Subject: Six-axis collaborative arm on a floor plinth

We supply loading equipment to machine builders, who set it beside their own lathes, mills and packing machines. They keep asking for a collaborative robot arm with six joints on its own low plinth, to work next to people and be taught by hand. We expect to sell 500 a year.

The arm must carry 8 kg, with the load's centre of gravity up to 100 mm from the centre of the tool face in any direction. With the tool pointing straight down, the tool face must reach a point 900 mm above the floor and 1,000 mm from the centre of the base, repeating within ±0.1 mm. Joint speeds from the base outward are 100, 100, 150, 150, 180 and 180°/s. Base and tool must each turn a full turn both ways.

The tool face follows ISO 9409-1-50-4-M6, with 24 V at 1 A there for a gripper. Our cabinet gives 48 V and 24 V DC, EtherCAT and a safety relay with two contacts; average draw should be 350 W. If power fails, the arm holds its load. Coolant mist and dust call for IP54, and no cable may hang outside. ISO 10218-1 applies.

Two people install it: the arm may weigh 50 kg, and no separate piece of the plinth over 30 kg. It must stand within a circle of 1,050 mm and stay put in an emergency stop. The floor is concrete and may be drilled, but customers don't want to see the floor fixings.

We aim to buy arm and plinth together for €16,000. You are a machining and assembly works, so please plan for fitters with hand tools and a bench press. We can pay at most €150,000 for tooling across the whole product.

# The design

**What the load and the reach ask**

With the tool face down at 900 mm, the wrist centre is 154 mm higher. The shoulder axis is 369 mm above the floor (plinth 104, base to axis 265). The wrist is therefore 685 mm above the shoulder and 1,000 mm out: √(1,000² + 685²) = 1,212 mm.

The worst static case is the arm stretched out level. The load then gives 8 × 9.81 × 1.554 = 122 Nm at the shoulder. The arm's own weight adds about 149 Nm, estimated from the link masses. The worst stop is a closed shoulder brake: 4 Nm × 161 = 644 Nm, taken as 650.

**Layout**

1. **Links of 600 and 700 mm.** Together they make 1,300 mm, so the elbow is still bent about 42° at the required place. Links adding up to 1,212 mm would be straight there, where the arm loses control of its in-and-out motion.

2. **Two joints in each housing.** Six single-joint housings would add three castings and their flanges. Three housings, each with two drives at right angles, need only three two-axis boards as well. This serves price and mass.

3. **A wrist held from one side.** A fork would need a second arm and bearing. The forearm instead runs as a beam beside its own axis. When the bare tool folds back, the corners of the collar's lug sweep a radius of 59 mm and the beam starts at 74 mm, which leaves about 15 mm. A finger needs 25 mm, so the controller must stop the wrist 140° from straight, either way. The lug's near end is then 112 × sin 40° = 72 mm beside the beam's middle, and over 25 mm from its edge; the last 40° of folding are lost.

**Torque without play**

4. **Strain wave gears with crossed roller bearings.** A planetary gear with 3 arcminutes of play would move the tool face 1.3 mm at 1,454 mm. These gears also leave a hollow centre for cables.

5. **Five drive sizes.** The shoulder can't use the elbow's size: 126 Nm is under half of what it needs. Base and shoulder share one size, which repeats parts.

| Axis | Weight asks, Nm | Continuous, Nm | Motor × ratio, before losses | Brake at joint, Nm |
|---|---|---|---|---|
| 1 base | 0 on a level floor | 281 | 467 | 644 |
| 2 shoulder | 271 | 281 | 467 | 644 |
| 3 elbow | 120 | 126 | 175 | 327 |
| 4 forearm roll | about 25 | 47 | 67 | 81 |
| 5 wrist pitch | 22 | 31 | 45 | 51 |
| 6 tool roll | 8 | 14 | 30 | 30 |

   The shoulder's peak of 484 Nm leaves 213 Nm for acceleration at full stretch. At rated joint speeds the motors turn at 2,500 to 3,030 rpm. Twelve M5 screws hold the upper arm to the shoulder's output by friction: 12 × 9.4 kN × 0.12 × 0.05 m = 677 Nm against 644, too close for an assumed friction. Their heads also press on the cast arm with 9.4 kN / 33 mm² = 285 MPa; A356-T6 yields at about 200 MPa, so preload will fade. At the elbow, twelve M4 screws hold 12 × 5.8 kN × 0.12 × 0.0385 m = 322 Nm against 327, a miss. Slipping onto the output's dowel, with 0.04 mm of play, would shift the tool face by 0.9 mm. Axes 1 to 3 therefore need hardened washers, and friction shims or weaker brakes.

6. **A keyed wave generator.** Within normal tolerances its press fit can vanish, and a link could then fall with its brake closed. A parallel key carries the torque; retaining compound keeps the cam in place.

7. **Two encoders per joint.** The output ring resolves 20 bits, or 2π × 1,454 / 2²⁰ = 0.009 mm at the tool face. The motor disc has 17 bits. Motor current and both encoders together sense a collision, which may save six torque sensors.

**Cables that survive a full turn**

8. **Slack loops, no slip rings.** One turn each way doesn't need slip rings, which would have to pass both supply current and EtherCAT. The harness runs through a tube in each drive and ends in a loop on a smooth nylon guard. On axis 1, the turn spreads over about 0.54 m of wire.

9. **Two stop lines.** The relay's contacts feed separate lines, one of 48 V and one of 24 V. Opening either line closes all brakes and disables the motor bridges.

**Housings and links on a small tooling budget**

10. **Sand-cast aluminium A356.** There are six castings: foot, three housings and two links. Six die-casting dies at an assumed €40,000 each would cost €240,000. Sand casting needs patterns, draft, cores and 2.5 mm of stock on machined faces, and the works mills and bores the seats. The upper arm's wall is 8 mm. Its bending stress at a brake stop is estimated at 8 MPa, so the wall buys stiffness rather than strength.

11. **Moulds only where people see plastic.** Three caps, three round covers and the forearm's teardrop cover are moulded in PC-ABS. The twelve shapes of guides, guards and clamps are printed in PA12, which avoids twelve more moulds.

12. **Seals at joints and covers.** Lip seals run at the joints, O-rings sit under the round covers, tool flange and foot, and sponge gaskets under the caps are squeezed 27%. Without its ring, the foot would let mist in over the deck. The ring's 3 mm cord lies inside the bolt circle, in a groove 2.4 mm deep, and is squeezed 20%.

**A plinth that can't tip**

13. **Anchors under a loose deck.** Plinth, arm and load weigh 106 kg, and the sole's edge is 0.398 m from the centre. Weight alone holds 106 × 9.81 × 0.398 = 414 Nm against 650. Ballast would add at least 60 kg. Six M12 anchors on an 850 mm circle do it instead, and the deck hides them. A Ø220 × 5 tube leads the base torque into the sole.

**Making**

- Castings: sand-cast, milled, painted.
- Sleeves, brake plates, stator and rotor clamps, seam rings, collar and tool flange: turned 6061-T6, the collar's lug milled.
- Motor shafts: 42CrMo4, turned, milled, hardened and ground. Output flanges: C45, turned. Cable tubes: 304 tube, ends turned.
- Heat sinks and encoder plates: laser-cut 5052. Encoder plates are then bored, so that reader and ring bearing share one centre.
- Plinth: laser-cut S235, two folded bands and a sawn tube. The frame is welded; the deck stays separate.
- Bought: gears, frameless motors, brakes, encoders, bearings, seals, connectors and screws.

**Assembly and service**

1. Glue stator and rotor; build and test each drive as a cartridge on the bench.
2. Screw two cartridges into each housing, then fit heat sink and board.
3. Bolt the foot to the shoulder from below and thread the base harness. Lay the O-ring in the groove under the foot, where grease holds it. Anchor the plinth frame, lay the deck, and bolt the foot down through it.
4. Add upper arm, elbow, forearm, wrist and collar, driving the link screws through the cover openings and the collar's open front.
5. Thread, loop and clamp each of the other three harnesses as soon as the parts at both its ends are on.
6. Fit the tool board and flange, test brakes and stop lines, and close the caps and covers.
7. Set each joint to zero on its two notches.

For service, a cap's four screws open the way to a board and its plugs.

**Check against the brief**

- Load of 8 kg at 100 mm: to be tested. The continuous torque covers it by only 10 Nm at the shoulder and 6 Nm at the elbow, both resting on estimated masses. Weigh the parts and redo both sums before release; if they fall short, links must get lighter or drives stronger.
- Reach: met, 1,300 mm against 1,212.
- Repeatability ±0.1 mm: to be tested.
- Joint speeds: to be tested under load.
- Full turn at base and tool: met by the drives; harness life to be tested. Plinth and arm limit shoulder and elbow travel. There are no hard stops, only software limits. These must become safety-rated: a second channel has to check the joint angles and open the stop lines, which adds parts to each board.
- Tool face: met, four M6 on a 50 mm circle, spigot 63, bore 31.5 and pin hole 6 mm. Gripper supply, 24 V at 1 A: to be tested.
- 48 V, 24 V, EtherCAT and two relay contacts: met, but the cabinet also needs 1,400 W at 48 V for peaks, a shunt for the braking energy, a brake release button and its battery. Average of 350 W: to be tested.
- Holding without power: met by calculation, on every axis; the brakes hold at least twice what the weight asks. The gripper must grip unpowered, as its 24 V fails too. The brakes have no hand release, so freeing a person needs 48 V, 24 V and a hold-to-run button on the cabinet. A battery there must keep this release working when power fails; its size has to be worked out.
- IP54: to be tested. The weak spot is the face between foot and deck, where the O-ring bears on painted sheet.
- No cable outside the arm: met, apart from the supply lead into the foot and the gripper's own lead. The buyer has yet to say whether these two may show; if not, deck and tool flange need ways through for them.
- ISO 10218-1 and hand teaching: missed. The second channel's sensors, circuit and stopping times and the release battery's size have still to be worked out; to be tested once both are in. Gear friction blurs the torque read from motor current, and calibration removes only part of that error. The second channel must therefore sense collisions too, and cap speed beside people at what measured contact forces allow; if that is too slow, the joints need torque sensors, at a higher price.
- Arm mass: met by estimate, 45 kg against 50; the first arm is to be weighed. Plinth pieces: met, deck and frame each about 27 kg against 30.
- Floor circle: met, 940 mm against 1,050.
- Staying put, floor fixings hidden: met when anchored. A stop pulls 2 × 650 / (6 × 0.425) = 510 N on an anchor, under 1 kN with the arm's sideways push; an M12 holds several in sound concrete. It must never run unanchored.
- 500 a year, by fitters with hand tools and a bench press: assembly time to be tested.
- €16,000: not costed; needs quotes for bought parts and castings, and the fitting hours. Double housings, shared drive sizes and two-axis boards serve it.
- €150,000 tooling: not costed; seven moulds and six sets of patterns are to be quoted. Sand casting and printed nylon serve it.

**Not yet in the model below**

- Holding up its release: the second channel with joint limits, collision sensing and speed cap, the cabinet's 1,400 W for peaks, shunt, brake release button and release battery, and the washers and added grip (or weaker brakes) on axes 1 to 3.

design.py (build123d, millimetres) builds the pieces and their assembly, and ends with product, the parts list, where each made piece names the folder of its shop programs. Its other words: bodies: what moves as one, the first standing still; joins: how the copies of a body hold; joints: a tree, each at 0 in the pose drawn; couples: gears, screws, belts and cables; cables: drawn only; order: each copy with the way it comes from, and how far; show: about six seconds of the product at work; stands: false if it is held, hung or bolted down; mounted: what a wall, door or bench holds; yearly: how many are made in a year; spec: the ratings, loads, sizes and flows of such a product; drives: what moves each axis; tools: tool points with their payload. Part 1 of 4:

FILE: design.py
import functools
import math
from bisect import bisect
from collections import defaultdict
from dataclasses import dataclass
from itertools import accumulate

from build123d import *


# ---------------------------------------------------------------- Skeleton
SHOULDER_HEIGHT, UPPER_ARM, FOREARM, TOOL_FACE = 265, 600, 700, 154
POSE = (-41, -28.5, 86.7, 44, 109, -5)  # axes 1 to 6, from the arm pointing straight up
TRAVEL, PAYLOAD = 360, 8

# ---------------------------------------------------------------- Threads: pitch, clearance hole, head diameter (ISO 261, 273, 4762)
PITCH = {2: 0.4, 2.5: 0.45, 3: 0.5, 4: 0.7, 5: 0.8, 6: 1, 8: 1.25}
CLEAR = {2: 2.4, 2.5: 2.9, 3: 3.4, 4: 4.5, 5: 5.5, 6: 6.6, 8: 9}
HEAD = {2: 3.8, 2.5: 4.5, 3: 5.5, 4: 7, 5: 8.5, 6: 10, 8: 13}
SPACER_FLATS, CLINCH_D, SEALING_WASHER = {2: 4, 2.5: 4, 3: 5}, 4.2, (2.9, 6, 0.5)
LEAD_IN, SLIP, MILLED_SLIP, TIGHT, GLUE_GAP = 0.4, 0.04, 0.1, 0.03, 0.06
BEARING_TIGHT, RING_TIGHT, FLANGE_PLAY, RUBBER_TIGHT, HUB_PLAY = 0.012, 0.08, 0.08, 0.25, 0.03
STOCK, PRINT = 2.5, 25  # on the machined faces of castings; how far their cores stand out


# ---------------------------------------------------------------- Drives: z runs from the seat in the housing toward the output
@dataclass(frozen=True)
class Drive:
    size: int  # hat-type strain wave gear unit with crossed roller bearing
    ratio: int
    gear_d: float
    gear_len: float
    ring_len: float
    brim: float
    gear_pcd: float
    gear_screws: int
    spline_d: float
    spline_pcd: float
    spline_holes: int
    teeth_d: float
    wave_len: float
    key: tuple  # the wave generator's parallel key: width and height, length, depth in the shaft, depth in the hub
    screw: float
    gear_screw_len: int
    link_screw_len: int
    flange_screw_len: int
    keeper: tuple  # two screws that keep gear and sleeve together as a cartridge: thread, length
    dowel: tuple
    cord: float
    motor_d: float  # frameless motor
    motor_len: float
    winding_d: float
    winding_len: float
    rotor_d: float
    rotor_bore: float
    bearing: tuple  # name, bore, outside, width
    seal: tuple  # outside, width
    shaft_bore: float
    square: float
    tube: tuple  # outside, bore, its two turned ends
    tube_bearing: tuple  # name, bore, outside, width
    sleeve_d: float
    sleeve_flange: float
    plate_t: float
    brake_d: float
    brake_len: float
    brake_screw: tuple
    pillar: tuple  # thread, length, radius of their circle
    stud: int
    reader_d: float
    disc_d: float
    flange_t: float
    spigot: tuple  # diameter, height
    web: float
    barrel_d: float
    mouth: float
    band: float
    lead_d: float
    guard: tuple  # harness guard in the link: diameter, length of its screws
    grams: tuple  # gear unit, stator, rotor, brake
    rating: tuple  # motor N m, brake N m, motor peak A

    z_brim = property(lambda d: d.sleeve_flange)
    z_ring = property(lambda d: d.sleeve_flange + d.ring_len)
    z_spline = property(lambda d: d.sleeve_flange + d.gear_len)
    z_wave = property(lambda d: d.z_spline - 0.5 - d.wave_len)
    z_face = property(lambda d: d.z_spline + d.flange_t)
    z_nose = property(lambda d: d.z_face + d.spigot[1])
    z_skirt = property(lambda d: d.mouth + SEAM_GAP + d.band)
    z_seat = property(lambda d: d.z_face + d.web)
    z_floor = property(lambda d: d.z_seat + 1.5)
    z_guard = property(lambda d: d.z_seat + d.screw + 0.5 + GUARD_FLOOR)
    z_stack = property(lambda d: d.z_brim - 3 - d.winding_len)
    z_stack_end = property(lambda d: d.z_brim - 3 - d.motor_len + d.winding_len)
    z_back = property(lambda d: d.z_brim - 5 - d.motor_len)
    z_brake = property(lambda d: d.z_back - d.plate_t)
    z_pillar = property(lambda d: d.z_brake - d.pillar[1])
    z_reader = property(lambda d: d.z_pillar - READER_SINK)
    z_track = property(lambda d: d.z_reader + BOARD_T + READING_GAP)
    z_shaft_end = property(lambda d: d.z_track + ENCODER_T + 0.4)
    z_rear = property(lambda d: d.z_pillar - ENCODER_PLATE_T)
    z_tube = property(lambda d: d.z_spline + d.bearing[3] + WASHER_GAP)
    ring_d = property(lambda d: d.tube_bearing[2] + 7)
    guide_r = property(lambda d: d.tube_bearing[2] / 2 + 3.5)
    dowel_in = property(lambda d: (d.dowel[1] - d.flange_t) / 2)  # into the circular spline, and as far into the link
    slot_depth = property(lambda d: d.dowel_in + 0.5)
    spigot_play = property(lambda d: MILLED_SLIP if d.size > 20 else SLIP)  # the upper arm's pilots are milled, the other links' bored
    guard_r = property(lambda d: d.spline_pcd / 2 - 1.5)
    disc_bore = property(lambda d: d.square - 0.4)
    tube_tight = property(lambda d: round(d.tube[2] / 300, 2))  # in the output flange, with retaining compound
    shaft_d = property(lambda d: d.bearing[1])
    wave_bore = property(lambda d: d.shaft_d + 2)
    lead_r = property(lambda d: d.winding_d / 2 - d.lead_d / 2 - 0.5)
    collar = property(lambda d: d.gear_screw_len - d.z_ring + 3 * PITCH[d.screw] + 4)
    keeper_sink = property(lambda d: d.z_ring - 0.7 - d.keeper[1])
    brake_sink = property(lambda d: d.brake_len + d.plate_t - 0.3 - d.brake_screw[1])


SEAM_GAP, BOARD_T = 0.5, 1.6
LARGE_KEY, SMALL_KEY, KEY_LAND = (3, 8, 1.8, 1.4), (2, 6, 1.2, 1), 1  # DIN 6885 A, in sizes that the hollow shafts' walls take; from the keyseat to the front bearing
SIZE32 = Drive(
    size=32, ratio=160, gear_d=142, gear_len=42, ring_len=28, brim=3.5, gear_pcd=132, gear_screws=12, spline_d=110, spline_pcd=100, spline_holes=16,
    teeth_d=81, wave_len=13, key=LARGE_KEY, screw=5, gear_screw_len=45, link_screw_len=30, flange_screw_len=16, keeper=(3, 30), dowel=(5, 20), cord=1.5,
    motor_d=114, motor_len=36, winding_d=104, winding_len=6, rotor_d=72, rotor_bore=52, bearing=("6807", 35, 47, 7), seal=(52, 5), shaft_bore=25,
    square=31, tube=(22, 18, 21), tube_bearing=("6705", 25, 32, 4), sleeve_d=122, sleeve_flange=6, plate_t=5, brake_d=88, brake_len=21, brake_screw=(3, 20), pillar=(3, 30, 56.5), stud=10,
    reader_d=68, disc_d=52, flange_t=10, spigot=(70, 7), web=10, barrel_d=154, mouth=24, band=12, lead_d=6, guard=(109, 10),
    grams=(3100, 1100, 330, 720), rating=(2.9, 4, 25))
SIZE25 = Drive(
    size=25, ratio=120, gear_d=110, gear_len=34, ring_len=23, brim=3, gear_pcd=102, gear_screws=12, spline_d=85, spline_pcd=77, spline_holes=16,
    teeth_d=64, wave_len=9, key=LARGE_KEY, screw=4, gear_screw_len=35, link_screw_len=25, flange_screw_len=12, keeper=(2.5, 25), dowel=(4, 16), cord=1.5,
    motor_d=85, motor_len=27, winding_d=77, winding_len=6, rotor_d=52, rotor_bore=38, bearing=("6805", 25, 37, 7), seal=(40, 5), shaft_bore=19.5,
    square=22, tube=(18, 15, 17), tube_bearing=("6704", 20, 27, 4), sleeve_d=92, sleeve_flange=4, plate_t=4, brake_d=78, brake_len=21, brake_screw=(2.5, 20), pillar=(3, 30, 42.5), stud=8,
    reader_d=56, disc_d=44, flange_t=8, spigot=(56, 7), web=9, barrel_d=120, mouth=18, band=9, lead_d=5, guard=(84, 10),
    grams=(1440, 460, 120, 560), rating=(1.45, 2.7, 17))
SIZE20 = Drive(
    size=20, ratio=100, gear_d=90, gear_len=29, ring_len=20.5, brim=3, gear_pcd=84, gear_screws=12, spline_d=70, spline_pcd=62, spline_holes=16,
    teeth_d=51, wave_len=8, key=SMALL_KEY, screw=3, gear_screw_len=30, link_screw_len=20, flange_screw_len=10, keeper=(2, 20), dowel=(3, 14), cord=1,
    motor_d=70, motor_len=22, winding_d=63, winding_len=5, rotor_d=42, rotor_bore=30, bearing=("6804", 20, 32, 7), seal=(35, 5), shaft_bore=15.5,
    square=17.6, tube=(14, 11, 13), tube_bearing=("6703", 17, 23, 4), sleeve_d=76, sleeve_flange=3.5, plate_t=4, brake_d=58, brake_len=16, brake_screw=(2.5, 16), pillar=(2.5, 25, 35), stud=8,
    reader_d=46, disc_d=40, flange_t=7, spigot=(44, 7), web=7, barrel_d=112, mouth=14, band=9, lead_d=4, guard=(68, 8),
    grams=(890, 250, 65, 230), rating=(0.66, 0.8, 9))
SIZE17 = Drive(
    size=17, ratio=100, gear_d=80, gear_len=26.5, ring_len=18.5, brim=3, gear_pcd=74, gear_screws=12, spline_d=60, spline_pcd=54, spline_holes=16,
    teeth_d=43, wave_len=7, key=SMALL_KEY, screw=3, gear_screw_len=30, link_screw_len=16, flange_screw_len=8, keeper=(2, 16), dowel=(3, 12), cord=1,
    motor_d=60, motor_len=21, winding_d=54, winding_len=5, rotor_d=38, rotor_bore=28, bearing=("6804", 20, 32, 7), seal=(35, 5), shaft_bore=15.5,
    square=17.6, tube=(14, 11, 13), tube_bearing=("6703", 17, 23, 4), sleeve_d=66, sleeve_flange=3, plate_t=4, brake_d=52, brake_len=12, brake_screw=(2, 12), pillar=(2, 20, 30.5), stud=8,
    reader_d=42, disc_d=40, flange_t=6, spigot=(40, 7), web=5, barrel_d=90, mouth=10, band=9, lead_d=3.5, guard=(60, 6),
    grams=(640, 170, 45, 150), rating=(0.45, 0.5, 7))
SIZE14 = Drive(
    size=14, ratio=100, gear_d=70, gear_len=23.5, ring_len=16.5, brim=2.5, gear_pcd=64, gear_screws=8, spline_d=50, spline_pcd=44, spline_holes=12,
    teeth_d=36, wave_len=6, key=SMALL_KEY, screw=3, gear_screw_len=25, link_screw_len=16, flange_screw_len=8, keeper=(2, 16), dowel=(3, 12), cord=1,
    motor_d=50, motor_len=17, winding_d=45, winding_len=4, rotor_d=30, rotor_bore=22, bearing=("6802", 15, 24, 5), seal=(28, 4), shaft_bore=11,
    square=13.2, tube=(10, 7.6, 9), tube_bearing=("6701", 12, 18, 4), sleeve_d=56, sleeve_flange=3, plate_t=3, brake_d=44, brake_len=12, brake_screw=(2, 12), pillar=(2, 20, 25.5), stud=6,
    reader_d=35, disc_d=35, flange_t=6, spigot=(32, 6), web=5, barrel_d=84, mouth=10, band=7, lead_d=3, guard=(48, 6),
    grams=(450, 95, 22, 100), rating=(0.3, 0.3, 5))
SKIRT_STEP, WIPER, WASHER_GAP, ENCODER_LEAD, BRAKE_LEAD = 6, (3, 4), 1, 2.5, 2
GEAR_PILOT, SEAT_DOWEL, SEAT_DOWEL_OUT = 1.2, (3, 8), 2.5  # the sleeve's spigot in the gear's brim; the pin that clocks a cartridge in its housing
DOWEL_TIGHT, DOWEL_PLAY, DOWEL_FLOAT = 0.02, 0.2, 0.3  # the output's dowel: its press in the flange; its play in the circular spline; its room each way along the radius in the link
RETAINER, RETAINER_GROOVE = (0.6, 1.7), (0.7, 0.5)  # the ring behind the locating bearing: thickness, width; its groove: width, depth
ENCODER_T, READING_GAP, ENCODER_PLATE_T, READER_SINK, BEARING_LIP, SET_SCREW = 3, 0.6, 6, 1.5, (0.8, 1.2), (2, 8)
KEY_SLOT, KEY_PLAY = (2.5, 3), 0.08  # clocks each encoder track: width, depth. Refitted, the ring is true to 4 of the 39 mrad of a motor turn, and the disc to 0.03 at the tool
ZERO_MARK, ZERO_ANGLE = 2, 270  # the notches by which a joint is set to zero: their size, and where most of them lie

# ---------------------------------------------------------------- What leads and holds the harness
GUIDE_T, GUIDE_ARM, GUIDE_RELIEF, GUIDE_SCREW, GUIDE_ANGLES = 2.4, (6, 1.2), 0.5, (2, 5), (135, 315)
GUARD_FLOOR, GUARD_PLAY, GUARD_WELL, GUARD_SCREW, GUARD_ANGLES = 2, 0.4, (6.4, 4), 3, (90, 270)
CLAMP_W, CLAMP_ROOF, CLAMP_SEAT, CLAMP_SQUEEZE = 9, 3, 2, 0.4
GRIP_BARB, GRIP_LIP, GRIP_HEAD = 0.5, 1, 7.6


# ---------------------------------------------------------------- Two-axis drive boards: z runs from the sockets, under the cap, to the transistors and their heat sink
@dataclass(frozen=True)
class Board:
    name: str
    half: float
    radius: float
    notch: tuple  # for the cables of the roll drive: half its width, how far below the centre it starts
    post: tuple  # thread, radius of their circle
    bridge: tuple  # the two power stages: how far left and right of the centre, width, length
    grip: tuple  # where the harness of the roll axis passes the heat sink; that of the cross axis passes its centre
    grip_holes: tuple  # for the cross and the roll axis
    sockets: tuple  # cable, connector, x, y, turn, and for a lead the place where it passes the board's edge


CONNECTORS = {  # length, width, height with the plug in, sold as; no two fit each other, and each harness cable has a plug that passes the tubes, guides and guards on its way
    "Shoulder motor connector": (21, 8.4, 22, "3-pole keyed socket and plug, MR60 type, 30 A, 60 A peak"),
    "Motor connector": (11.6, 5.2, 16, "3-pole keyed socket and plug, MR30 type, 15 A, 30 A peak"),
    "Supply connector": (12.8, 10.5, 17.5, "8-pole latched socket and plug, 3 pitch, 250 V, 11 A a pole"),
    "Power connector": (9.8, 10.5, 17.5, "6-pole latched socket and plug, 3 pitch, 250 V, 11 A a pole"),
    "Wrist power connector": (6, 8, 14, "4-pole latched socket and plug, 2.5 pitch, 250 V, 8 A a pole"),
    "Encoder connector": (13.2, 4.2, 6, "8-pole latched socket and plug, GH type, top entry"),
    "Bus connector": (9.5, 4.2, 6, "5-pole latched socket and plug, GH type, top entry"),
    "Brake connector": (4.3, 3.7, 6, "2-pole keyed socket and plug, PicoBlade type, 125 V 1 A, top entry"),
    "Tool link connector": (6.8, 3.7, 6, "4-pole keyed socket and plug, PicoBlade type, 125 V 1 A, top entry"),
    "Tool feed connector": (9.8, 6.2, 2, "4-pole latched socket and plug, Pico-Lock type, 150 V 3 A, side entry"),
    "Port connector": (9, 4.3, 3, "8-pole keyed socket and plug, SH type, 1 A, side entry"),
    "Button connector": (5.8, 6, 4.2, "2-pole latched socket and plug, GH type, side entry")}
CONNECTOR_PINS = {  # hole, pitch, columns, rows
    "Shoulder motor connector": (3.7, 6.5, 3, 1), "Motor connector": (1.9, 3.5, 3, 1),
    "Supply connector": (1.2, 3, 4, 2), "Power connector": (1.2, 3, 3, 2), "Wrist power connector": (1.1, 2.5, 2, 2)}
SINK_GAP, GAP_PAD_T = 4, 3.5  # from the board to its heat sink; the pad that the transistors press into
LARGE_BOARD = Board("Drive board", 50, 60, (26, 39), (3, 52), (23, 20, 38), (17, -48), (15, 15), (
    ("cross motor", "Shoulder motor connector", -42, 0, 90, (-13, 55)), ("cross brake", "Brake connector", -43, 24, 90, (15, 53)), ("cross encoder", "Encoder connector", -22, -33, 0, (10, 54)),
    ("cross power", "Power connector", 22, 41, 0, None), ("cross bus", "Bus connector", 7, 31, 0, None),
    ("roll motor", "Shoulder motor connector", 42, 0, 270, (-21, -49)), ("roll brake", "Brake connector", 43, -24, 90, (-13, -56)), ("roll encoder", "Encoder connector", 22, -33, 0, (-10, -46)),
    ("roll power", "Supply connector", -20, 41, 0, None), ("roll bus", "Bus connector", -7, 31, 0, None)))
ELBOW_BOARD = Board("Elbow drive board", 43, 49.5, (22, 29), (3, 43), (22, 20, 38), (15.5, -35.5), (15, 10), (
    ("cross motor", "Motor connector", -37, 0, 90, (-11, 47)), ("cross brake", "Brake connector", -37, 14, 90, (14, 45)), ("cross encoder", "Encoder connector", -37, -16, 90, (10, 46)),
    ("cross power", "Power connector", -17, 36, 0, None), ("cross bus", "Bus connector", -5.5, 29, 0, None),
    ("roll motor", "Motor connector", 37, 0, 270, (-17, -36)), ("roll brake", "Brake connector", 37, 14, 90, (-13, -32)), ("roll encoder", "Encoder connector", 37, -16, 90, (-9, -35)),
    ("roll power", "Wrist power connector", 16, 37, 0, None), ("roll bus", "Bus connector", 6, 29, 0, None)))
SMALL_BOARD = Board("Wrist drive board", 31, 38, (17, 21.5), (2.5, 33), (16.5, 12, 28), (11, -25.5), (11, 5), (
    ("cross motor", "Motor connector", -27, 0, 90, (-9, 34)), ("cross brake", "Brake connector", -27, 12, 90, (12, 33)), ("cross encoder", "Encoder connector", -14, -17.5, 0, (8, 33.5)),
    ("cross power", "Wrist power connector", -13, 25, 0, None), ("cross bus", "Bus connector", 0, 26, 0, None),
    ("roll motor", "Motor connector", 27, 0, 270, (-14, -26)), ("roll brake", "Brake connector", 27, 12, 90, (-10, -24)), ("roll encoder", "Encoder connector", 14, -17.5, 0, (-6, -25)),
    ("roll power", "Tool link connector", 13, 26, 0, None)))


# ---------------------------------------------------------------- Modules: the cross axis leaves along +x, the roll axis along -z, the cap looks to -x
@dataclass(frozen=True)
class Module:
    name: str
    cross: Drive
    roll: Drive
    side: float  # centre to the two mouths
    drop: float
    belly: float  # radius at the centre
    back: float  # centre to the end of the cap, and the radius there
    back_r: float
    rim: float  # centre to the slanted rim, and its slant
    slant: float
    flare: float  # where the neck runs out under the cap
    wall: float
    lug: float  # width of the lugs for the cap's screws
    board: Board
    ledge: float  # centre to the four lugs that carry the heat sink
    sink_t: float
    ears: tuple  # of the heat sink: radius of their screws, angle from the level, width
    zero: int  # where the zero mark lies round the cross drive

    cross_seat = property(lambda m: m.side - m.cross.mouth)
    roll_seat = property(lambda m: m.drop - m.roll.mouth)
    board_x = property(lambda m: -m.ledge - m.sink_t - SINK_GAP - BOARD_T)
    z_ledge = property(lambda m: BOARD_T + SINK_GAP + m.sink_t)


SHOULDER = Module("Shoulder", SIZE32, SIZE32, side=90, drop=178, belly=83, back=124, back_r=60, rim=57, slant=28, flare=96, wall=8, lug=14, board=LARGE_BOARD, ledge=42, sink_t=6, ears=(60, 19, 14), zero=0)
ELBOW = Module("Elbow", SIZE25, SIZE20, side=77, drop=116, belly=65, back=88, back_r=51, rim=53, slant=24, flare=72, wall=5.5, lug=14, board=ELBOW_BOARD, ledge=35, sink_t=6, ears=(45.5, 27, 13), zero=180)
WRIST = Module("Wrist", SIZE17, SIZE14, side=58, drop=88, belly=49, back=71, back_r=40, rim=35, slant=23, flare=53, wall=5, lug=11, board=SMALL_BOARD, ledge=24, sink_t=4, ears=(35.5, 25, 10), zero=270)
MODULES = (SHOULDER, ELBOW, WRIST)
SHELL, CAP_WALL, CAP_SCREW, CAP_SCREW_LEN, CAP_GROOVE = 2.5, 3.2, 3, 8, (3, 2)
CAP_SCREW_INSET, CAP_FOOT_D, CAP_FOOT_DEPTH, SCREW_POCKET, LUG_LEN = 10, 10.5, 4, 7, 15
GASKET_T, GASKET_W, GASKET_INSET, GASKET_SEAT = 3, 2, 2.25, 2.2  # sponge, squeezed by 27% between the cap's rebate and the flat rim
CAP_GAP, CAP_LIP = 0.3, 1  # between cap and rim; the wall outside the rebate
LUG_CLEAR, LUG_CUT = 1.5, 8  # from the heat sink to the milled tips of the side lugs; their width
EAR_SCREW, EAR_THREAD, EAR_LUG_LEN = 3, 6, 12


# ---------------------------------------------------------------- Link hubs and their round covers: z along the joint axis, from the module's centre
@dataclass(frozen=True)
class Hub:
    name: str
    module: Module
    top: float
    top_r: float
    mouth_r: float
    cover_r: float
    cover_h: float
    wall: float
    zero: int = ZERO_ANGLE

    drive = property(lambda h: h.module.cross)
    seat = property(lambda h: h.module.cross_seat)
    foot = property(lambda h: h.seat + h.drive.z_skirt)
    screw_r = property(lambda h: h.mouth_r + 4.7)


LOWER_HUB = Hub("Lower", SHOULDER, top=187, top_r=70, mouth_r=57, cover_r=68, cover_h=9, wall=8)
UPPER_HUB = Hub("Upper", ELBOW, top=162, top_r=54, mouth_r=43, cover_r=52, cover_h=8, wall=7)
TIP_HUB = Hub("Tip", WRIST, top=122, top_r=42, mouth_r=31, cover_r=40, cover_h=9, wall=5, zero=180)
HUB_RING, COVER_CORD, COVER_LIP = 11, 1.5, 3

# Upper arm, along x: x, across from and to, inner and outer face, fullness of the outer and the inner side, widest line
ARM_PARTING, ARM_WALL = 116, 8
ARM_CORE_FULL = 1.15  # the core is fuller than the skin on the outer side, so that the wall stays even round the two long corners
ARM_ROWS = [(x, -half, half, inner, outer, full, ARM_PARTING) for x, half, inner, outer, full in (
    (-30, 62, 105, 182, (5, 6)), (5, 75, 104, 184, (6, 7)), (45, 74, 104, 185, (6, 7)), (95, 71, 104, 186, (5.2, 6)), (165, 67, 104, 186, (4.4, 5)),
    (280, 61, 102, 182, (4, 5)), (420, 57, 98, 175, (4.2, 5)), (510, 56, 93, 166, (5, 6)), (560, 58, 89, 161, (5.5, 7)), (596, 59, 88, 159, (5.5, 7)), (624, 47, 89, 157, (5, 6)))]

# Forearm, along z: z, inner and outer face, half width, fullness
FORE_WALL = 5.5
FORE_ROWS = [(z, inner, outer, -half, half, full, 0) for z, inner, outer, half, full in (
    (123, -56, 56, 56, 2), (160, -58, 67, 58, 2.15), (200, -59, 86, 58, 2.45), (240, -38, 101, 54, 3), (280, 0, 112, 48, 3.7), (320, 36, 119, 43, 4.5),
    (370, 58, 124, 39, 5.2), (450, 70, 128, 36, 5.5), (540, 74, 130, 34, 5.5), (615, 74, 128, 33, 5.5), (660, 71, 123, 36, 5.5), (700, 69, 119, 40, 5.5))]
SCOOP_CENTRE, SCOOP_R, SCOOP_TILT, SCOOP_WALL, ROOT_OPENING = (-68, 323), 129, 33.5, 10.5, 71
SCOOP_DRAFT, SCOOP_CREST, SCOOP_BLEND = 0.035, 6, 3.5
SCOOP_RUN_OUT = (47, 800, 16)  # degrees from the scoop's bottom, radius, degrees
TEARDROP = ((-59, 0), (-55, 21), (-42, 42), (-14, 54), (15, 48), (40, 28), (55, 10), (59, 0))
TEARDROP_SCREWS, TEARDROP_SCREW_LEN, TEARDROP_FOOT_D, TEARDROP_SINK = ((-53, 0), (0, 46), (0, -46)), 6, 8.4, 2
TEARDROP_GAP, TEARDROP_TOP, TEARDROP_EDGE = 0.8, 3, 1  # its two faces over the cast scoop; its rounded edge
ROOT_CORD, ROOT_GROOVE, ROOT_SEAL_R = 3, 1.2, ROOT_OPENING / 2 + 3  # a sponge cord round the opening, squeezed by a third at screws and hook, and by 27% between them once the cover has crept
HOOK, HOOK_W, HOOK_T, HOOK_RIB = (34.5, 36.5, 42), 16, 3, (1.2, 22)  # under the teardrop's point: back and front of its post, end of its toe; its ribs' thickness and length
LEDGE_Z, LEDGE_END, LEDGE_CUT = 1, 44.5, (40, 12)  # the ledge that it catches under, and the diameter and height of what is milled away below

# ---------------------------------------------------------------- Base foot
FOOT_D, FOOT_BAND, FOOT_WAIST, FOOT_ROOM_D = 208, 22, (166, 60), (150, 126)
FOOT_PCD, FOOT_SCREWS, FOOT_SCREW, FOOT_SCREW_LEN, FOOT_SEAT, FOOT_POCKET, FOOT_POCKET_FLOOR = 184, 8, 8, 25, 8, 16, 16
FOOT_RING = (160, 3)  # bore and cord of the O-ring between foot and deck, inside the bolt circle
FOOT_DOWEL, FOOT_DOWEL_IN, DOWEL_SLOT = (6, 20), 6, (9, 7.5)  # pressed into the pad, clear through the deck, into a hole and a slot (length, depth) of the foot
INLET_HEIGHT, INLET_PAD, INLET_ROOM, INLET_PITCH = 19, (44, 34), 22, 30  # size 3A heavy-duty connector at the back
INLET_BORE, INLET_GRIP = 18, (16, 6)  # behind the connector's terminals, for the harness's grip: its depth and length

# ---------------------------------------------------------------- Tool collar and flange: z along axis 6, from the wrist centre
COLLAR_D, COLLAR_END, CHAMBER_D, LUG_REACH, LUG_START, FLANK = 90, 149, 62, 57, 112, 60
COLLAR_EDGE, LUG_CORNER, COLLAR_SEAM = 1, 6, (0.8, 0.6)
BUTTONS, BUTTON_D, BUTTON_LEN, PORT_Z, PORT_D, PORT_SINK = ((10, 133), (24, 133), (17, 123)), 6, 8, 127.4, 10, (14, 7)
TOOL_FLANGE_D, TOOL_FLANGE_T, TOOL_PILOT, TOOL_SCREW_R, TOOL_SCREWS = 78, 7, 4, 35, 6
FLANGE_CORD, FLANGE_REBATE, FLANGE_DOWEL = 1, (0.8, 1.4), (3, 8)
TOOL_SPIGOT_D, TOOL_BORE, TOOL_PCD, TOOL_THREAD, TOOL_DOWEL = 63, (31.5, 6), 50, 6, 6  # ISO 9409-1-50-4-M6
TOOL_BOARD_D, TOOL_BOARD_Z, TOOL_POST_R, TOOL_POST = 60, 129.5, 26.5, 2.5
LEAD_WINDOW, FEED_WINDOW = (15, 14, 34), (14, 4.5, 11)  # notches in the tool board: direction, from the centre, width; from the centre, off the middle, width

# ---------------------------------------------------------------- Plinth
PLINTH_R, PLINTH_H, DECK_R, DECK_T, SHADOW_GAP, BAND_T, BAND_BEND, SOLE_R, SOLE_T = 470, 104, 468, 6, 4, 2, 2, 460, 6
PAD_D, PAD_BORE, PAD_T, POST_D, POST_WALL, RIB_T, SOLE_RIM, SOLE_SPOKE, SOLE_HUB = 230, 120, 15, 220, 5, 5, 60, 50, 250
ANCHORS, ANCHOR_PCD, ANCHOR_HOLE = 6, 850, 14  # for the site's M12 floor anchors, set with the deck off; a brake stop of 650 N m asks under 1 kN of each
APOTHEM = PLINTH_R * math.cos(math.radians(30))


# ================================================================ Features that many pieces share
ALONG_X = Rot(0, 90, 0)


def polar(r, angle):
    return r * math.cos(math.radians(angle)), r * math.sin(math.radians(angle))


def circle_of(r, z, angles, down=False):
    """Places on a bolt circle; their z points out of the face that they lie on."""
    return [Pos(*polar(r, a), z) * Rot(180 * down, 0, 0) for a in angles]


def spaced(count, start=0.0):
    return [start + 360 * k / count for k in range(count)]


def eased(points, size=LEAD_IN):
    """A turned outline (r, z), counter-clockwise, with a chamfer on each square outside corner."""
    out = []
    for a, b, c in zip(points[-1:] + points, points, points[1:] + points[:1]):
        u, v = Vector(*b) - Vector(*a), Vector(*c) - Vector(*b)
        leg = min(size, 0.4 * u.length, 0.4 * v.length)
        if b[0] > 0 and u.normalized().cross(v.normalized()).Z > 0.99 and leg >= 0.2:
            out += [tuple(Vector(*b) - u.normalized() * leg)[:2], tuple(Vector(*b) + v.normalized() * leg)[:2]]
        else:
            out.append(b)
    return out


def hoop(bore, outside, z0, z1):
    return [(bore / 2, z0), (outside / 2, z0), (outside / 2, z1), (bore / 2, z1)]


def half_section(points):
    with BuildSketch(Plane.XZ) as sketch:
        with BuildLine():
            Polyline(points, close=True)
        make_face()
    return sketch.sketch


def turned(points):
    with BuildPart() as part:
        revolve(half_section(points), Axis.Z)
    return part.part


@dataclass
class Holes:
    """Like holes. kind: "drill", "ream", "tap" (d is the thread) or "flat" (a counterbore or spot face, cut from `above` over its place)."""
    places: list
    kind: str
    d: float
    depth: float
    blind: bool = False
    above: float = 0.0

    core_d = property(lambda h: round(h.d - PITCH[h.d], 2) if h.kind == "tap" else round(h.d - 0.2, 1) if h.kind == "ream" else h.d)
    core_depth = property(lambda h: h.depth + (2 * PITCH[h.d] if h.kind == "tap" else 0.8 if h.kind == "ream" else 0))


def drill(*patterns):
    """Takes the holes out of the piece that is being built."""
    for h in patterns:
        outline = [(0, h.above), (0, -h.depth), (h.d / 2, -h.depth), (h.d / 2, h.above)]
        if h.blind and h.kind != "flat":
            outline[1:2] = [(0, -h.core_depth - 0.18 * h.core_d), (h.core_d / 2, -h.core_depth), (h.core_d / 2, -h.depth)]
        tool = turned(outline)
        add([place * tool for place in h.places], mode=Mode.SUBTRACT)


def threads_of(*patterns):
    return [{"male": False, "d": h.d, "pitch": PITCH[h.d], "from": tuple(p.position), "to": tuple((p * Pos(0, 0, -h.depth)).position)}
            for h in patterns if h.kind == "tap" for p in h.places]


def moved(patterns, frame):
    return [Holes([frame * p for p in h.places], h.kind, h.d, h.depth, h.blind, h.above) for h in patterns]


def section(x, y0, y1, z0, z1, n, mid, slope):
    """The outline across X at x: y0 to y1 wide at height mid, z0 to z1 high, of fullness n (above, below). Both halves lean in from mid by slope, the draft."""
    y, half, edges = (y0 + y1) / 2, (y1 - y0) / 2, []
    for high, power in zip((z1 - mid, z0 - mid), n):
        lean = min(slope * abs(high), 0.6 * half)
        turns = [k * math.pi / 400 for k in range(401)]
        rise = [abs(math.sin(t)) ** (2 / power) if 0 < k < 400 else 0 for k, t in enumerate(turns)]
        fine = [Vector(x, y + (half - lean * r) * math.copysign(abs(math.cos(t)) ** (2 / power), math.cos(t)), mid + high * r) for t, r in zip(turns, rise)]
        run = [0, *accumulate((b - a).length for a, b in zip(fine, fine[1:]))]
        spots = [(bisect(run, s := run[-1] * k / 16) - 1, s) for k in range(1, 16)]
        points = [fine[0], *(fine[i] + (fine[i + 1] - fine[i]) * ((s - run[i]) / (run[i + 1] - run[i])) for i, s in spots), fine[-1]]
        ways = [Vector(0, -lean, way * high).normalized() * (run[-1] / 16) for way in (1, -1)]
        edges.append(Edge.make_spline(points, ways, parameters=list(range(17)), scale=False))
    return Wire(edges)


def even(rows, count=36):
    """Rows at even steps, on curves that pass through the given ones and never overshoot them."""
    flat = [(*r[:5], *(r[5] if isinstance(r[5], tuple) else (r[5], r[5])), r[6]) for r in rows]
    steps = [b[0] - a[0] for a, b in zip(flat, flat[1:])]
    rates = [[(v - u) / h for u, v in zip(a, b)] for a, b, h in zip(flat, flat[1:], steps)]
    slopes = [rates[0], *([2 * p * q / (p + q) if p * q > 0 else 0 for p, q in zip(a, b)] for a, b in zip(rates, rates[1:])), rates[-1]]
    out = []
    for i in range(count):
        s, k = i * sum(steps) / (count - 1), 0
        while k < len(steps) - 1 and s > steps[k]:
            s, k = s - steps[k], k + 1
        t, h = s / steps[k], steps[k]
        r = [(1 + 2 * t) * (1 - t) ** 2 * a + t * (1 - t) ** 2 * h * p + t * t * (3 - 2 * t) * b + t * t * (t - 1) * h * q
             for a, b, p, q in zip(flat[k], flat[k + 1], slopes[k], slopes[k + 1])]
        out.append((*r[:5], (r[5], r[6]), r[7]))
    return out


def body(rows, wall=0.0, draft=1.5, at=Plane.XY):
    """A smooth solid along X through rows; with a wall, the room inside it."""
    if wall:
        near = [(rows[max(k - 1, 0)], rows[min(k + 1, len(rows) - 1)]) for k in range(len(rows))]
        rows = [(r[0], *(r[i] + wall * math.hypot(1, (b[i] - a[i]) / (b[0] - a[0])) * (1 if i % 2 else -1) for i in range(1, 5)), *r[5:]) for r, (a, b) in zip(rows, near)]
    return Solid.make_loft([at * section(*r, math.tan(math.radians(draft))) for r in even(rows)])


# ================================================================ Drive: made pieces
def gear_angles(d):
    return spaced(d.gear_screws, 180 / d.gear_screws)


def link_angles(d):
    return [a for a in spaced(d.spline_holes) if a % 90]


KEEPER_ANGLES, FLANGE_ANGLES, DOWEL_ANGLE, SEAT_DOWEL_ANGLE = (0, 180), (0, 90, 270), 180, 90
PILLAR_ANGLES, BRAKE_ANGLES, READER_ANGLES = spaced(4, 45), spaced(3), (0, 180)


def sleeve_outline(d):
    flange, outside, seat, throat = d.gear_d / 2 - 0.2, d.sleeve_d / 2, d.motor_d / 2, (d.winding_d + 1) / 2
    pilot, top = seat + GEAR_PILOT - HUB_PLAY / 2, d.z_brim + GEAR_PILOT
    return eased([(throat, d.z_back), (outside, d.z_back), (outside, 0), (flange, 0), (flange, d.z_brim), (pilot, d.z_brim), (pilot, top), (seat, top), (seat, d.z_stack_end), (throat, d.z_stack_end)], 0.3)


def sleeve_holes(d):
    return [Holes(circle_of(d.gear_pcd / 2, 0, gear_angles(d), True), "drill", CLEAR[d.screw], d.sleeve_flange),
            Holes(circle_of(d.gear_pcd / 2, 0, KEEPER_ANGLES, True), "tap", d.keeper[0], d.sleeve_flange),
            Holes(circle_of(d.gear_pcd / 2, 0, [SEAT_DOWEL_ANGLE], True), "drill", SEAT_DOWEL[0] + 0.2, d.sleeve_flange),
            Holes(circle_of(d.pillar[2], d.z_back, PILLAR_ANGLES, True), "tap", d.pillar[0], d.stud - d.plate_t + 0.8, blind=True)]


def make_sleeve(d):
    """Carries the stator and centres the gear on its spigot; its flange lies between the gear's brim and the seat in the housing."""
    with BuildPart() as sleeve:
        revolve(half_section(sleeve_outline(d)), Axis.Z)
        drill(*sleeve_holes(d))
    return sleeve.part


def stator_clamp_outline(d):
    rim, hub, seat, hole = (d.motor_d - GLUE_GAP) / 2, d.seal[0] / 2 + 2, d.seal[0] / 2, d.shaft_d / 2 + 3.5
    inside, web, top = (d.winding_d + 1) / 2, d.z_brim - 0.3, d.z_brim + d.seal[1]
    return eased([(inside, d.z_stack), (rim, d.z_stack), (rim, web), (hub, web), (hub, top), (seat, top), (seat, d.z_brim), (hole, d.z_brim),
                  (hole, d.z_brim - 2), (inside, d.z_brim - 2)], 0.3)


def make_stator_clamp(d):
    """Glued in all round, down on the stator and clear of the gear's brim; with the seal in its hub it keeps the grease from the motor."""
    with BuildPart() as clamp:
        revolve(half_section(stator_clamp_outline(d)), Axis.Z)
    return clamp.part


def motor_shaft_outline(d):
    r, width = d.shaft_d / 2, d.bearing[3]
    journal, rotor, rear = r + 0.005, d.rotor_bore / 2 - GLUE_GAP / 2, d.z_brake + width
    steps = [((d.disc_bore - HUB_PLAY) / 2, d.z_shaft_end + ENCODER_T), (r - 0.1, d.z_brake - RETAINER_GROOVE[0] / 2), (journal, rear), (r + 1, d.z_stack_end - 2), (rotor, d.z_stack),
             (d.rotor_bore / 2 + 2, d.z_stack + 2), (r + 2.5, d.z_wave), ((d.wave_bore + TIGHT) / 2, d.z_spline), (journal, d.z_spline + width)]
    starts = [d.z_shaft_end] + [z for _, z in steps]
    outside = [point for (radius, end), start in zip(steps, starts) for point in ((radius, start), (radius, end))]
    return eased([(d.shaft_bore / 2, starts[0]), *outside, (d.shaft_bore / 2, starts[-1])], 0.3)


def retainer_groove(d):
    return hoop(d.shaft_d - 2 * RETAINER_GROOVE[1], d.shaft_d + 1, d.z_brake - RETAINER_GROOVE[0], d.z_brake)


def cut_key_slot(z):
    """Through the wall of a shaft's or tube's rear end, opposite the set screw."""
    add(Pos(-30, -KEY_SLOT[0] / 2, z) * Solid.make_box(30, *KEY_SLOT), mode=Mode.SUBTRACT)


def keyseat_floor(d):
    """Its middle, under the wave generator; z points away from the axis."""
    _, length, depth, _ = d.key
    return Pos(d.wave_bore / 2 - depth, 0, d.z_spline - KEY_LAND - length / 2) * ALONG_X


def make_motor_shaft(d):
    """Hollow, from the rear: keyed encoder seat, square for the brake disc, retaining ring, locating bearing, rotor, seal, keyed wave generator, floating bearing."""
    key_width, key_length, _, _ = d.key
    with BuildPart() as shaft:
        revolve(half_section(motor_shaft_outline(d)), Axis.Z)
        revolve(half_section(retainer_groove(d)), Axis.Z, mode=Mode.SUBTRACT)
        with BuildSketch(Plane.XY.offset(d.z_shaft_end)):
            Circle(d.shaft_d)
            Rectangle(d.square, d.square, mode=Mode.SUBTRACT)
        extrude(amount=d.z_brake - 2 - d.z_shaft_end, mode=Mode.SUBTRACT)
        cut_key_slot(d.z_shaft_end)
        with BuildSketch(Plane(keyseat_floor(d))):
            SlotOverall(key_length, key_width)
        extrude(amount=2 * key_width, mode=Mode.SUBTRACT)
    return shaft.part


def rotor_clamp_outline(d):
    return eased(hoop(d.rotor_bore, d.rotor_d - 2, d.z_stack_end - 2, d.z_stack_end), 0.3)


def make_rotor_clamp(d):
    """Glued on behind the rotor: pressed aluminium would come loose on the hot steel shaft."""
    with BuildPart() as clamp:
        revolve(half_section(rotor_clamp_outline(d)), Axis.Z)
    return clamp.part


def brake_plate_outline(d):
    seat, top, pilot = (d.bearing[2] - BEARING_TIGHT) / 2, d.z_brake + 1 + d.bearing[3], (d.winding_d + 1 - SLIP) / 2
    return eased([(seat, d.z_brake), (d.sleeve_d / 2, d.z_brake), (d.sleeve_d / 2, d.z_back), (pilot, d.z_back), (pilot, d.z_back + 1.5), (seat + 2.5, d.z_back + 1.5),
                  (seat + 2.5, top), (seat - 1.5, top), (seat - 1.5, top - 1), (seat, top - 1)], 0.3)


def brake_plate_holes(d):
    return [Holes(circle_of(d.pillar[2], d.z_brake, PILLAR_ANGLES, True), "drill", CLEAR[d.pillar[0]], d.plate_t + 1.5),
            Holes(circle_of(d.brake_d / 2 - 4, d.z_brake, BRAKE_ANGLES, True), "tap", d.brake_screw[0], d.plate_t + 1.5)]


def make_brake_plate(d):
    """Closes the sleeve, with a notch for the motor lead. The brake clamps the locating bearing against its lip, which takes the gear's thrust both ways."""
    with BuildPart() as plate:
        revolve(half_section(brake_plate_outline(d)), Axis.Z)
        drill(*brake_plate_holes(d))
        with BuildSketch(Plane.XY.offset(d.z_brake)):
            SlotCenterPoint((0, d.lead_r + 10), (0, d.lead_r), d.lead_d + 1)
        extrude(amount=d.plate_t + 1.5, mode=Mode.SUBTRACT)
    return plate.part


def output_flange_outline(d):
    outside, pilot, seat, tube = d.spline_d / 2 + 2, d.spline_d / 2, d.bearing[2] / 2, (d.tube[2] - d.tube_tight) / 2
    step, spigot = d.z_tube, (d.spigot[0] - d.spigot_play) / 2
    return eased([(pilot, d.z_spline - 2), (outside, d.z_spline - 2), (outside, d.z_face), (spigot, d.z_face), (spigot, d.z_nose), (tube, d.z_nose), (tube, step),
                  (seat, step), (seat, d.z_spline), (pilot, d.z_spline)], 0.3)


def output_flange_holes(d):
    own = circle_of(d.spline_pcd / 2, d.z_face, FLANGE_ANGLES)
    return [Holes(circle_of(d.spline_pcd / 2, d.z_face, link_angles(d)) + own, "drill", CLEAR[d.screw], d.flange_t),
            Holes(own, "flat", HEAD[d.screw] + 0.5, d.screw + 0.2),
            Holes(circle_of(d.spline_pcd / 2, d.z_face, [DOWEL_ANGLE]), "ream", d.dowel[0] - DOWEL_TIGHT, d.flange_t)]


def dowel_slot_ends(d):
    return [Pos(*polar(d.spline_pcd / 2 + way * DOWEL_FLOAT, DOWEL_ANGLE), d.z_face) for way in (-1, 1)]


def dowel_slot(d, depth):
    """Clocks the link on the output flange's dowel, and leaves the centring to the pilot; from the face on which the two meet."""
    with BuildPart() as slot:
        with BuildSketch(Plane.XY.offset(d.z_face)), Locations(polar(d.spline_pcd / 2, DOWEL_ANGLE)):
            SlotCenterToCenter(2 * DOWEL_FLOAT, d.dowel[0] + SLIP, DOWEL_ANGLE)
        extrude(amount=depth)
    return slot.part


def make_output_flange(d):
    """Centred on the circular spline; holds the front bearing, the cable tube and the dowel, and centres the link on its spigot."""
    with BuildPart() as flange:
        revolve(half_section(output_flange_outline(d)), Axis.Z)
        drill(*output_flange_holes(d))
    return flange.part


def cable_tube_outline(d):
    outside, bore, end = (size / 2 for size in d.tube)
    rear, shoulder = end - HUB_PLAY / 2, d.z_track + ENCODER_T
    return [(bore, d.z_rear + 0.2), (bore + 0.2, d.z_rear), (rear - 0.2, d.z_rear), (rear, d.z_rear + 0.2), (rear, shoulder), (outside, shoulder), (outside, d.z_tube), (end, d.z_tube),
            (end, d.z_nose - 0.2), (end - 0.2, d.z_nose), (bore + 0.2, d.z_nose), (bore, d.z_nose - 0.2)]


def make_cable_tube(d):
    """Shields the harness from the motor shaft and brings the output's angle to the rear. It is pressed into the flange up to one shoulder; the encoder ring stops on the other."""
    with BuildPart() as tube:
        revolve(half_section(cable_tube_outline(d)), Axis.Z)
        cut_key_slot(d.z_rear)
    return tube.part


def lead_starts(d):
    """Where the motor's, the brake's and the reader's leads leave a drive, and their diameters."""
    return {"motor": ((0, d.lead_r, d.z_back + 2), d.lead_d), "brake": ((d.lead_d / 2 + 2.5, d.brake_d / 2 - 1.6, d.z_brake - d.brake_len), BRAKE_LEAD),
            "encoder": ((0, d.reader_d / 2 - 4, d.z_reader), ENCODER_LEAD)}


def encoder_plate_blank(d):
    """A hub on four arms, with a notch that lets the three leads in from the side, plugs and all."""
    with BuildSketch(Plane.XY.offset(d.z_rear)) as blank:
        Circle(d.reader_d / 2 + 2)
        with Locations((0, d.reader_d / 2 + 4)):
            RectangleRounded(d.lead_d + 8, 20, 2, mode=Mode.SUBTRACT)
        for angle in PILLAR_ANGLES[:2]:
            SlotCenterToCenter(2 * d.pillar[2], d.sleeve_d - 2 * d.pillar[2], rotation=angle)
        Circle(d.tube_bearing[2] / 2 - BEARING_LIP[1], mode=Mode.SUBTRACT)
    return blank.sketch


def encoder_plate_steps(d):
    """(diameter, z of the floor) of the reader's recess and of the bearing's seat."""
    return [(d.reader_d, d.z_reader), (d.tube_bearing[2] - BEARING_TIGHT, d.z_rear + BEARING_LIP[0])]


def encoder_plate_holes(d):
    return [Holes(circle_of(d.pillar[2], d.z_pillar, PILLAR_ANGLES), "drill", d.pillar[0] + 0.3, ENCODER_PLATE_T),
            Holes(circle_of(d.reader_d / 2 - 2.5, d.z_reader, READER_ANGLES), "drill", CLEAR[2], ENCODER_PLATE_T - READER_SINK),
            Holes(circle_of(d.guide_r, d.z_reader, GUIDE_ANGLES), "tap", GUIDE_SCREW[0], ENCODER_PLATE_T - READER_SINK)]


def make_encoder_plate(d):
    """The reader's recess and the seat of the encoder ring's bearing are bored together, so the reader stays centred on the ring under any load."""
    with BuildPart() as plate:
        extrude(encoder_plate_blank(d), amount=ENCODER_PLATE_T, dir=(0, 0, 1))
        for size, floor in encoder_plate_steps(d):
            revolve(half_section(hoop(0, size, floor, d.z_pillar)), Axis.Z, mode=Mode.SUBTRACT)
        drill(*encoder_plate_holes(d))
    return plate.part


def seam_ring_outline(d):
    start, outside, bore, pilot = d.mouth + SEAM_GAP, d.barrel_d / 2, d.gear_d / 2 + 0.5, (d.barrel_d - 7 + RING_TIGHT) / 2
    seat = d.gear_d / 2 + WIPER[0]
    return eased([(seat, start), (outside, start), (outside, d.z_skirt), (pilot, d.z_skirt), (pilot, d.z_skirt + 4), (bore, d.z_skirt + 4), (bore, start + WIPER[1]), (seat, start + WIPER[1])], 0.3)


def make_seam_ring(d):
    """The bright ring at each joint: pressed into the link, with the lip seal that runs on the main bearing."""
    with BuildPart() as ring:
        revolve(half_section(seam_ring_outline(d)), Axis.Z)
    return ring.part


def zero_mark(d, angle):
    """The round end of a notch beside a seam ring. With the joint at zero, a forked gauge drops into that of the housing and that of the link."""
    return Pos(*polar(d.barrel_d / 2 - ZERO_MARK / 2, angle)) * Rot(0, 0, angle)

# ================================================================ Harness: made pieces
def make_tube_guide(d):
    """Screwed on behind the encoder plate, clear of the turning tube: the harness bends over its round lip, and the plugs pass its bore."""
    bore, seat = d.tube[1] / 2, d.tube_bearing[2] / 2
    with BuildPart() as guide:
        with BuildSketch(Plane.XZ) as lip:
            Polygon((bore, GUIDE_RELIEF), (seat - 1, GUIDE_RELIEF), (seat - 1, 0), (seat + 1, 0), (seat + 1, GUIDE_T), (bore, GUIDE_T), align=None)
            fillet(lip.vertices().group_by(Axis.Y)[-1], GUIDE_ARM[1] - 0.2)
        revolve(axis=Axis.Z)
        with BuildSketch():
            SlotCenterToCenter(2 * d.guide_r, GUIDE_ARM[0], rotation=-GUIDE_ANGLES[0])
            Circle(seat, mode=Mode.SUBTRACT)
        extrude(amount=GUIDE_ARM[1])
        drill(Holes(guide_screws(d), "drill", CLEAR[GUIDE_SCREW[0]], GUIDE_ARM[1]))
    return guide.part


def guide_screws(d):
    return circle_of(d.guide_r, GUIDE_ARM[1], [-a for a in GUIDE_ANGLES])


def guard_wells(d):
    """On the guard's top, over its two screws; x looks outward."""
    return [Pos(*polar(d.guard_r, a), d.z_guard) * Rot(0, 0, a) for a in GUARD_ANGLES]


def make_harness_guard(d):
    """Lies over the link's screw heads as a smooth floor for the slack loop, and leads the harness out of the cable tube over a bell mouth."""
    bore, rim, ring = d.tube[1] / 2, d.guard[0] / 2, d.spigot[0] / 2 + GUARD_PLAY
    throat, under, (width, depth) = d.z_nose + GUIDE_RELIEF, d.z_guard - GUARD_FLOOR, GUARD_WELL
    bell = d.z_guard - throat - 0.5
    with BuildPart() as guard:
        with BuildSketch(Plane.XZ) as outline:
            Polygon((bore, throat), (bore + 2, throat), (bore + bell + 1, under), (ring, under), (ring, d.z_seat), (ring + 1.8, d.z_seat), (ring + 1.8, under),
                    (rim, under), (rim, d.z_guard), (bore, d.z_guard), align=None)
            inner, outer = outline.vertices().group_by(Axis.Y)[-1].sort_by(Axis.X)
            fillet(inner, bell)
            fillet(outer, 1)
        revolve(axis=Axis.Z)
        add([radial_slot(well, width + 2.4, d.z_seat - d.z_guard, -GUARD_FLOOR) & turned(hoop(2 * ring, 2 * rim, d.z_seat, under)) for well in guard_wells(d)])
        add([radial_slot(well, width, -depth, 0) for well in guard_wells(d)], mode=Mode.SUBTRACT)
        drill(Holes(guard_wells(d), "drill", CLEAR[GUARD_SCREW], d.z_guard - d.z_seat))
    return guard.part


def clamp_tunnel(harness, k):
    """How far inside the clamp's screw the power cable (0) and the bus cable (1) lie."""
    return 4 + k * (harness[0] + 0.8) + harness[k] / 2


def make_harness_clamp(harness):
    """Squeezes the harness onto the guard where the slack loop ends; its tongue in the guard's well keeps it from turning."""
    inner, outer, high = clamp_tunnel(harness, len(harness) - 1) + harness[-1] / 2 + 1.5, 3.4, harness[0] - CLAMP_SQUEEZE + CLAMP_ROOF
    with BuildPart() as clamp:
        with BuildSketch(), Locations(((outer - inner) / 2, 0)):
            RectangleRounded(inner + outer, CLAMP_W, 1)
        extrude(amount=high)
        add(radial_slot(Pos(), GUARD_WELL[0] - 0.3, 0.3 - GUARD_WELL[1], 0).split(Plane.YZ.offset(outer), Keep.BOTTOM))
        with BuildSketch(Plane.XZ):
            for k, size in enumerate(harness):
                with Locations((-clamp_tunnel(harness, k), 0)):
                    SlotOverall(2 * (size - CLAMP_SQUEEZE), size, rotation=90)
        extrude(amount=CLAMP_W, both=True, mode=Mode.SUBTRACT)
        add(radial_slot(Pos(), HEAD[GUARD_SCREW] + 0.5, CLAMP_SEAT, high), mode=Mode.SUBTRACT)
        drill(Holes([Pos(0, 0, CLAMP_SEAT)], "drill", CLEAR[GUARD_SCREW], CLAMP_SEAT + GUARD_WELL[1]))
    return clamp.part


# ================================================================ Drive: bought pieces
def o_ring_bore(d, face):
    """The stock size that lies midway between a face's bore and its screws."""
    bore = {"brim": d.motor_d + d.gear_pcd - CLEAR[d.screw], "spline": d.teeth_d + d.spline_pcd - d.screw}[face] / 2 - d.cord
    return round(bore) if bore > 40 else round(2 * bore) / 2


def groove_radius(d, face):
    return (o_ring_bore(d, face) + d.cord) / 2


def gear_holes(d):
    keepers = circle_of(d.gear_pcd / 2, d.z_ring, KEEPER_ANGLES)
    return [Holes(circle_of(d.gear_pcd / 2, d.z_ring, gear_angles(d)), "drill", CLEAR[d.screw], d.ring_len),
            Holes(keepers, "drill", CLEAR[d.keeper[0]], d.ring_len), Holes(keepers, "flat", HEAD[d.keeper[0]] + 0.4, d.keeper_sink)]


def spline_holes(d):
    depth = d.z_spline - d.z_ring - 0.5
    return [Holes(circle_of(d.spline_pcd / 2, d.z_spline, [*link_angles(d), *FLANGE_ANGLES]), "tap", d.screw, depth),
            Holes(circle_of(d.spline_pcd / 2, d.z_spline, [DOWEL_ANGLE]), "drill", d.dowel[0] + DOWEL_PLAY, depth)]


def make_flexspline(d):
    cup, brim, groove = d.teeth_d / 2, d.motor_d / 2 - 3, groove_radius(d, "brim")
    z, top, pilot = d.z_brim, d.z_brim + d.brim, d.motor_d / 2 + GEAR_PILOT
    with BuildPart() as hat:
        revolve(half_section([(pilot, z), ((d.gear_d - SLIP) / 2, z), ((d.gear_d - SLIP) / 2, top), (brim, top), (brim, z + 2.3), (cup, z + 2.3), (cup, d.z_spline - 0.5),
                              (cup - 0.8, d.z_spline - 0.5), (cup - 0.8, z + 1.5), (pilot, z + 1.5)]), Axis.Z)
        revolve(half_section(hoop(2 * groove - 1.3 * d.cord, 2 * groove + 1.3 * d.cord, z, z + 0.8 * d.cord)), Axis.Z, mode=Mode.SUBTRACT)
        drill(*gear_holes(d)[:2])
    return hat.part


def raceway(d, gap):
    """The V in which the crossed rollers run."""
    mid, half = (d.z_brim + d.brim + d.z_ring - 2) / 2, d.ring_len / 5
    return [(d.spline_d / 2 + gap, mid - half), (d.spline_d / 2 + gap + half, mid), (d.spline_d / 2 + gap, mid + half)]


def make_main_bearing_outer(d):
    r, outside, z = d.spline_d / 2 + 0.06, (d.gear_d - SLIP) / 2, d.z_brim + d.brim
    with BuildPart() as ring:
        revolve(half_section([(r, z), (outside, z), (outside, d.z_ring - 0.5), (outside - 0.5, d.z_ring), (r + 3, d.z_ring), (r + 3, d.z_ring - 2.5), (r, d.z_ring - 2.5),
                              *raceway(d, 0.06)[::-1]]), Axis.Z)
        drill(*gear_holes(d))
    return ring.part


def make_main_bearing_inner(d):
    bore, r, z = d.teeth_d / 2 + 1.5, d.spline_d / 2, d.z_brim + d.brim + 0.5
    with BuildPart() as ring:
        revolve(half_section([(bore, z), (r, z), *raceway(d, 0), (r, d.z_ring + 0.5), (bore, d.z_ring + 0.5)]), Axis.Z)
    return ring.part


def make_gear_seal(d):
    return turned(hoop(d.spline_d + 0.1, d.spline_d + 6.12, d.z_ring - 2.5, d.z_ring))


def make_circular_spline(d):
    groove = groove_radius(d, "spline")
    with BuildPart() as spline:
        revolve(half_section(eased(hoop(d.teeth_d + 0.2, d.spline_d - SLIP, d.z_ring + 0.5, d.z_spline), 0.3)), Axis.Z)
        revolve(half_section(hoop(2 * groove - 1.3 * d.cord, 2 * groove + 1.3 * d.cord, d.z_spline - 0.8 * d.cord, d.z_spline)), Axis.Z, mode=Mode.SUBTRACT)
        drill(*spline_holes(d))
    return spline.part


def make_wave_generator(d):
    """The cam with its flexible bearing, whose balls lie between two grooves; its bore is H7, with a keyway to DIN 6885."""
    outside, top, (key_width, _, _, keyway) = d.teeth_d - 1.8, d.z_wave + d.wave_len, d.key
    with BuildPart() as wave:
        revolve(half_section(eased(hoop(d.wave_bore, outside, d.z_wave, top), 0.3)), Axis.Z)
        for z in (d.z_wave, top - 1):
            revolve(half_section(hoop(0.8 * outside, 0.94 * outside, z, z + 1)), Axis.Z, mode=Mode.SUBTRACT)
        with BuildSketch(Plane.XY.offset(d.z_wave)):
            Rectangle(d.wave_bore / 2 + keyway, key_width + HUB_PLAY, align=(Align.MIN, Align.CENTER))
        extrude(amount=d.wave_len, mode=Mode.SUBTRACT)
    return wave.part


def make_stator(d):
    """The stack, with the potted ends of its windings."""
    with BuildPart() as stator:
        revolve(half_section(hoop(d.rotor_d + 1, d.motor_d - GLUE_GAP, d.z_stack_end, d.z_stack)), Axis.Z)
        revolve(half_section(eased(hoop(d.rotor_d + 3, d.winding_d, d.z_stack_end - d.winding_len, d.z_stack + d.winding_len), 1)), Axis.Z)
    return stator.part


def make_rotor(d):
    return turned(eased(hoop(d.rotor_bore, d.rotor_d, d.z_stack_end, d.z_stack), 0.3))


def make_bearing_inner(bearing):
    _, bore, outside, width = bearing
    return turned(eased(hoop(bore, round(bore + 0.32 * (outside - bore), 1), 0, width), 0.3))


def make_bearing_outer(bearing):
    _, bore, outside, width = bearing
    return turned(eased(hoop(round(bore + 0.32 * (outside - bore), 1) + 0.3, outside, 0, width), 0.3))


def make_wave_washer(d):
    return turned(hoop(d.bearing[2] - 4, d.bearing[2] - 0.4, 0, WASHER_GAP + 0.3))


def make_retaining_ring(d):
    """A split ring without lugs."""
    bore = d.shaft_d - 2 * RETAINER_GROOVE[1]
    with BuildPart() as ring:
        revolve(half_section(hoop(bore, bore + 2 * RETAINER[1], d.z_brake - RETAINER[0], d.z_brake)), Axis.Z, revolution_arc=345)
    return ring.part


def make_lip_seal(shaft, outside, width):
    r, out = shaft / 2, (outside + RUBBER_TIGHT) / 2
    return turned([(r + 0.6, 0), (out, 0), (out, width), (out - 0.9, width), (out - 0.9, 1), (r + 1.3, 1), (r + 0.8, width - 0.5), (r - 0.1, width - 1)])


def brake_holes(d):
    screws = circle_of(d.brake_d / 2 - 4, d.z_brake - d.brake_len, BRAKE_ANGLES, True)
    return [Holes(screws, "drill", CLEAR[d.brake_screw[0]], d.brake_len), Holes(screws, "flat", HEAD[d.brake_screw[0]] + 0.5, d.brake_sink)]


def make_brake(d):
    """Counter plate, sprung armature and coil in one body, round the friction disc; the motor lead passes in its groove."""
    with BuildPart() as brake:
        revolve(half_section(eased(hoop(d.shaft_d + 2, d.brake_d, d.z_brake - d.brake_len, d.z_brake))), Axis.Z)
        revolve(half_section(hoop(0, d.brake_d - 13, d.z_brake - 5.6, d.z_brake - 2.4)), Axis.Z, mode=Mode.SUBTRACT)
        revolve(half_section(hoop(0, d.bearing[2] - 3, d.z_brake - 3, d.z_brake)), Axis.Z, mode=Mode.SUBTRACT)
        drill(*brake_holes(d))
        with BuildSketch(Plane.XY.offset(d.z_brake)):
            SlotCenterPoint((0, d.lead_r + 10), (0, d.lead_r), d.lead_d + 1)
        extrude(amount=-d.brake_len, mode=Mode.SUBTRACT)
    return brake.part


def make_brake_disc(d):
    with BuildPart() as disc:
        with BuildSketch(Plane.XY.offset(d.z_brake - 5.5)):
            Circle(d.shaft_d / 2 - 0.05)
            Rectangle(d.square + 0.06, d.square + 0.06, mode=Mode.INTERSECT)
        bore = extrude(amount=3, mode=Mode.PRIVATE)
        revolve(half_section(hoop(0, d.brake_d - 14, d.z_brake - 5.5, d.z_brake - 2.5)), Axis.Z)
        add(bore, mode=Mode.SUBTRACT)
    return disc.part


def set_screw_holes(d):
    """In the motor's encoder disc and in the output's ring."""
    return [Holes([Pos(outside / 2, 0, z + ENCODER_T / 2) * ALONG_X], "tap", SET_SCREW[0], (outside - bore) / 2 + 0.2)
            for outside, bore, z in ((d.disc_d, d.disc_bore, d.z_shaft_end), (d.ring_d, d.tube[2], d.z_track))]


def encoder_key(z, bore, seat):
    """The nose in a track's hub that fills the key slot."""
    with BuildPart() as key, Locations((-bore / 2 - 0.1, 0, z)):
        Box((seat - bore) / 2 + 0.3, KEY_SLOT[0] - KEY_PLAY, KEY_SLOT[1] - 0.2, align=(Align.MAX, Align.CENTER, Align.MIN))
    return key.part


def make_encoder_disc(d):
    with BuildPart() as disc:
        revolve(half_section(hoop(d.disc_bore, d.disc_d, d.z_shaft_end, d.z_shaft_end + ENCODER_T)), Axis.Z)
        add(encoder_key(d.z_shaft_end, d.shaft_bore, d.disc_bore))
        drill(set_screw_holes(d)[0])
    return disc.part


def make_encoder_ring(d):
    """The track, on a hub that runs in the encoder plate's bearing."""
    bore, hub, top = d.tube[2] / 2, d.tube_bearing[1] / 2 + 0.005, d.z_track + ENCODER_T
    with BuildPart() as ring:
        revolve(half_section([(bore, d.z_rear), (hub - 0.4, d.z_rear), (hub, d.z_rear + 0.4), (hub, d.z_track), (d.ring_d / 2, d.z_track), (d.ring_d / 2, top), (bore, top)]), Axis.Z)
        add(encoder_key(d.z_rear, *d.tube[1:]))
        drill(set_screw_holes(d)[1])
    return ring.part
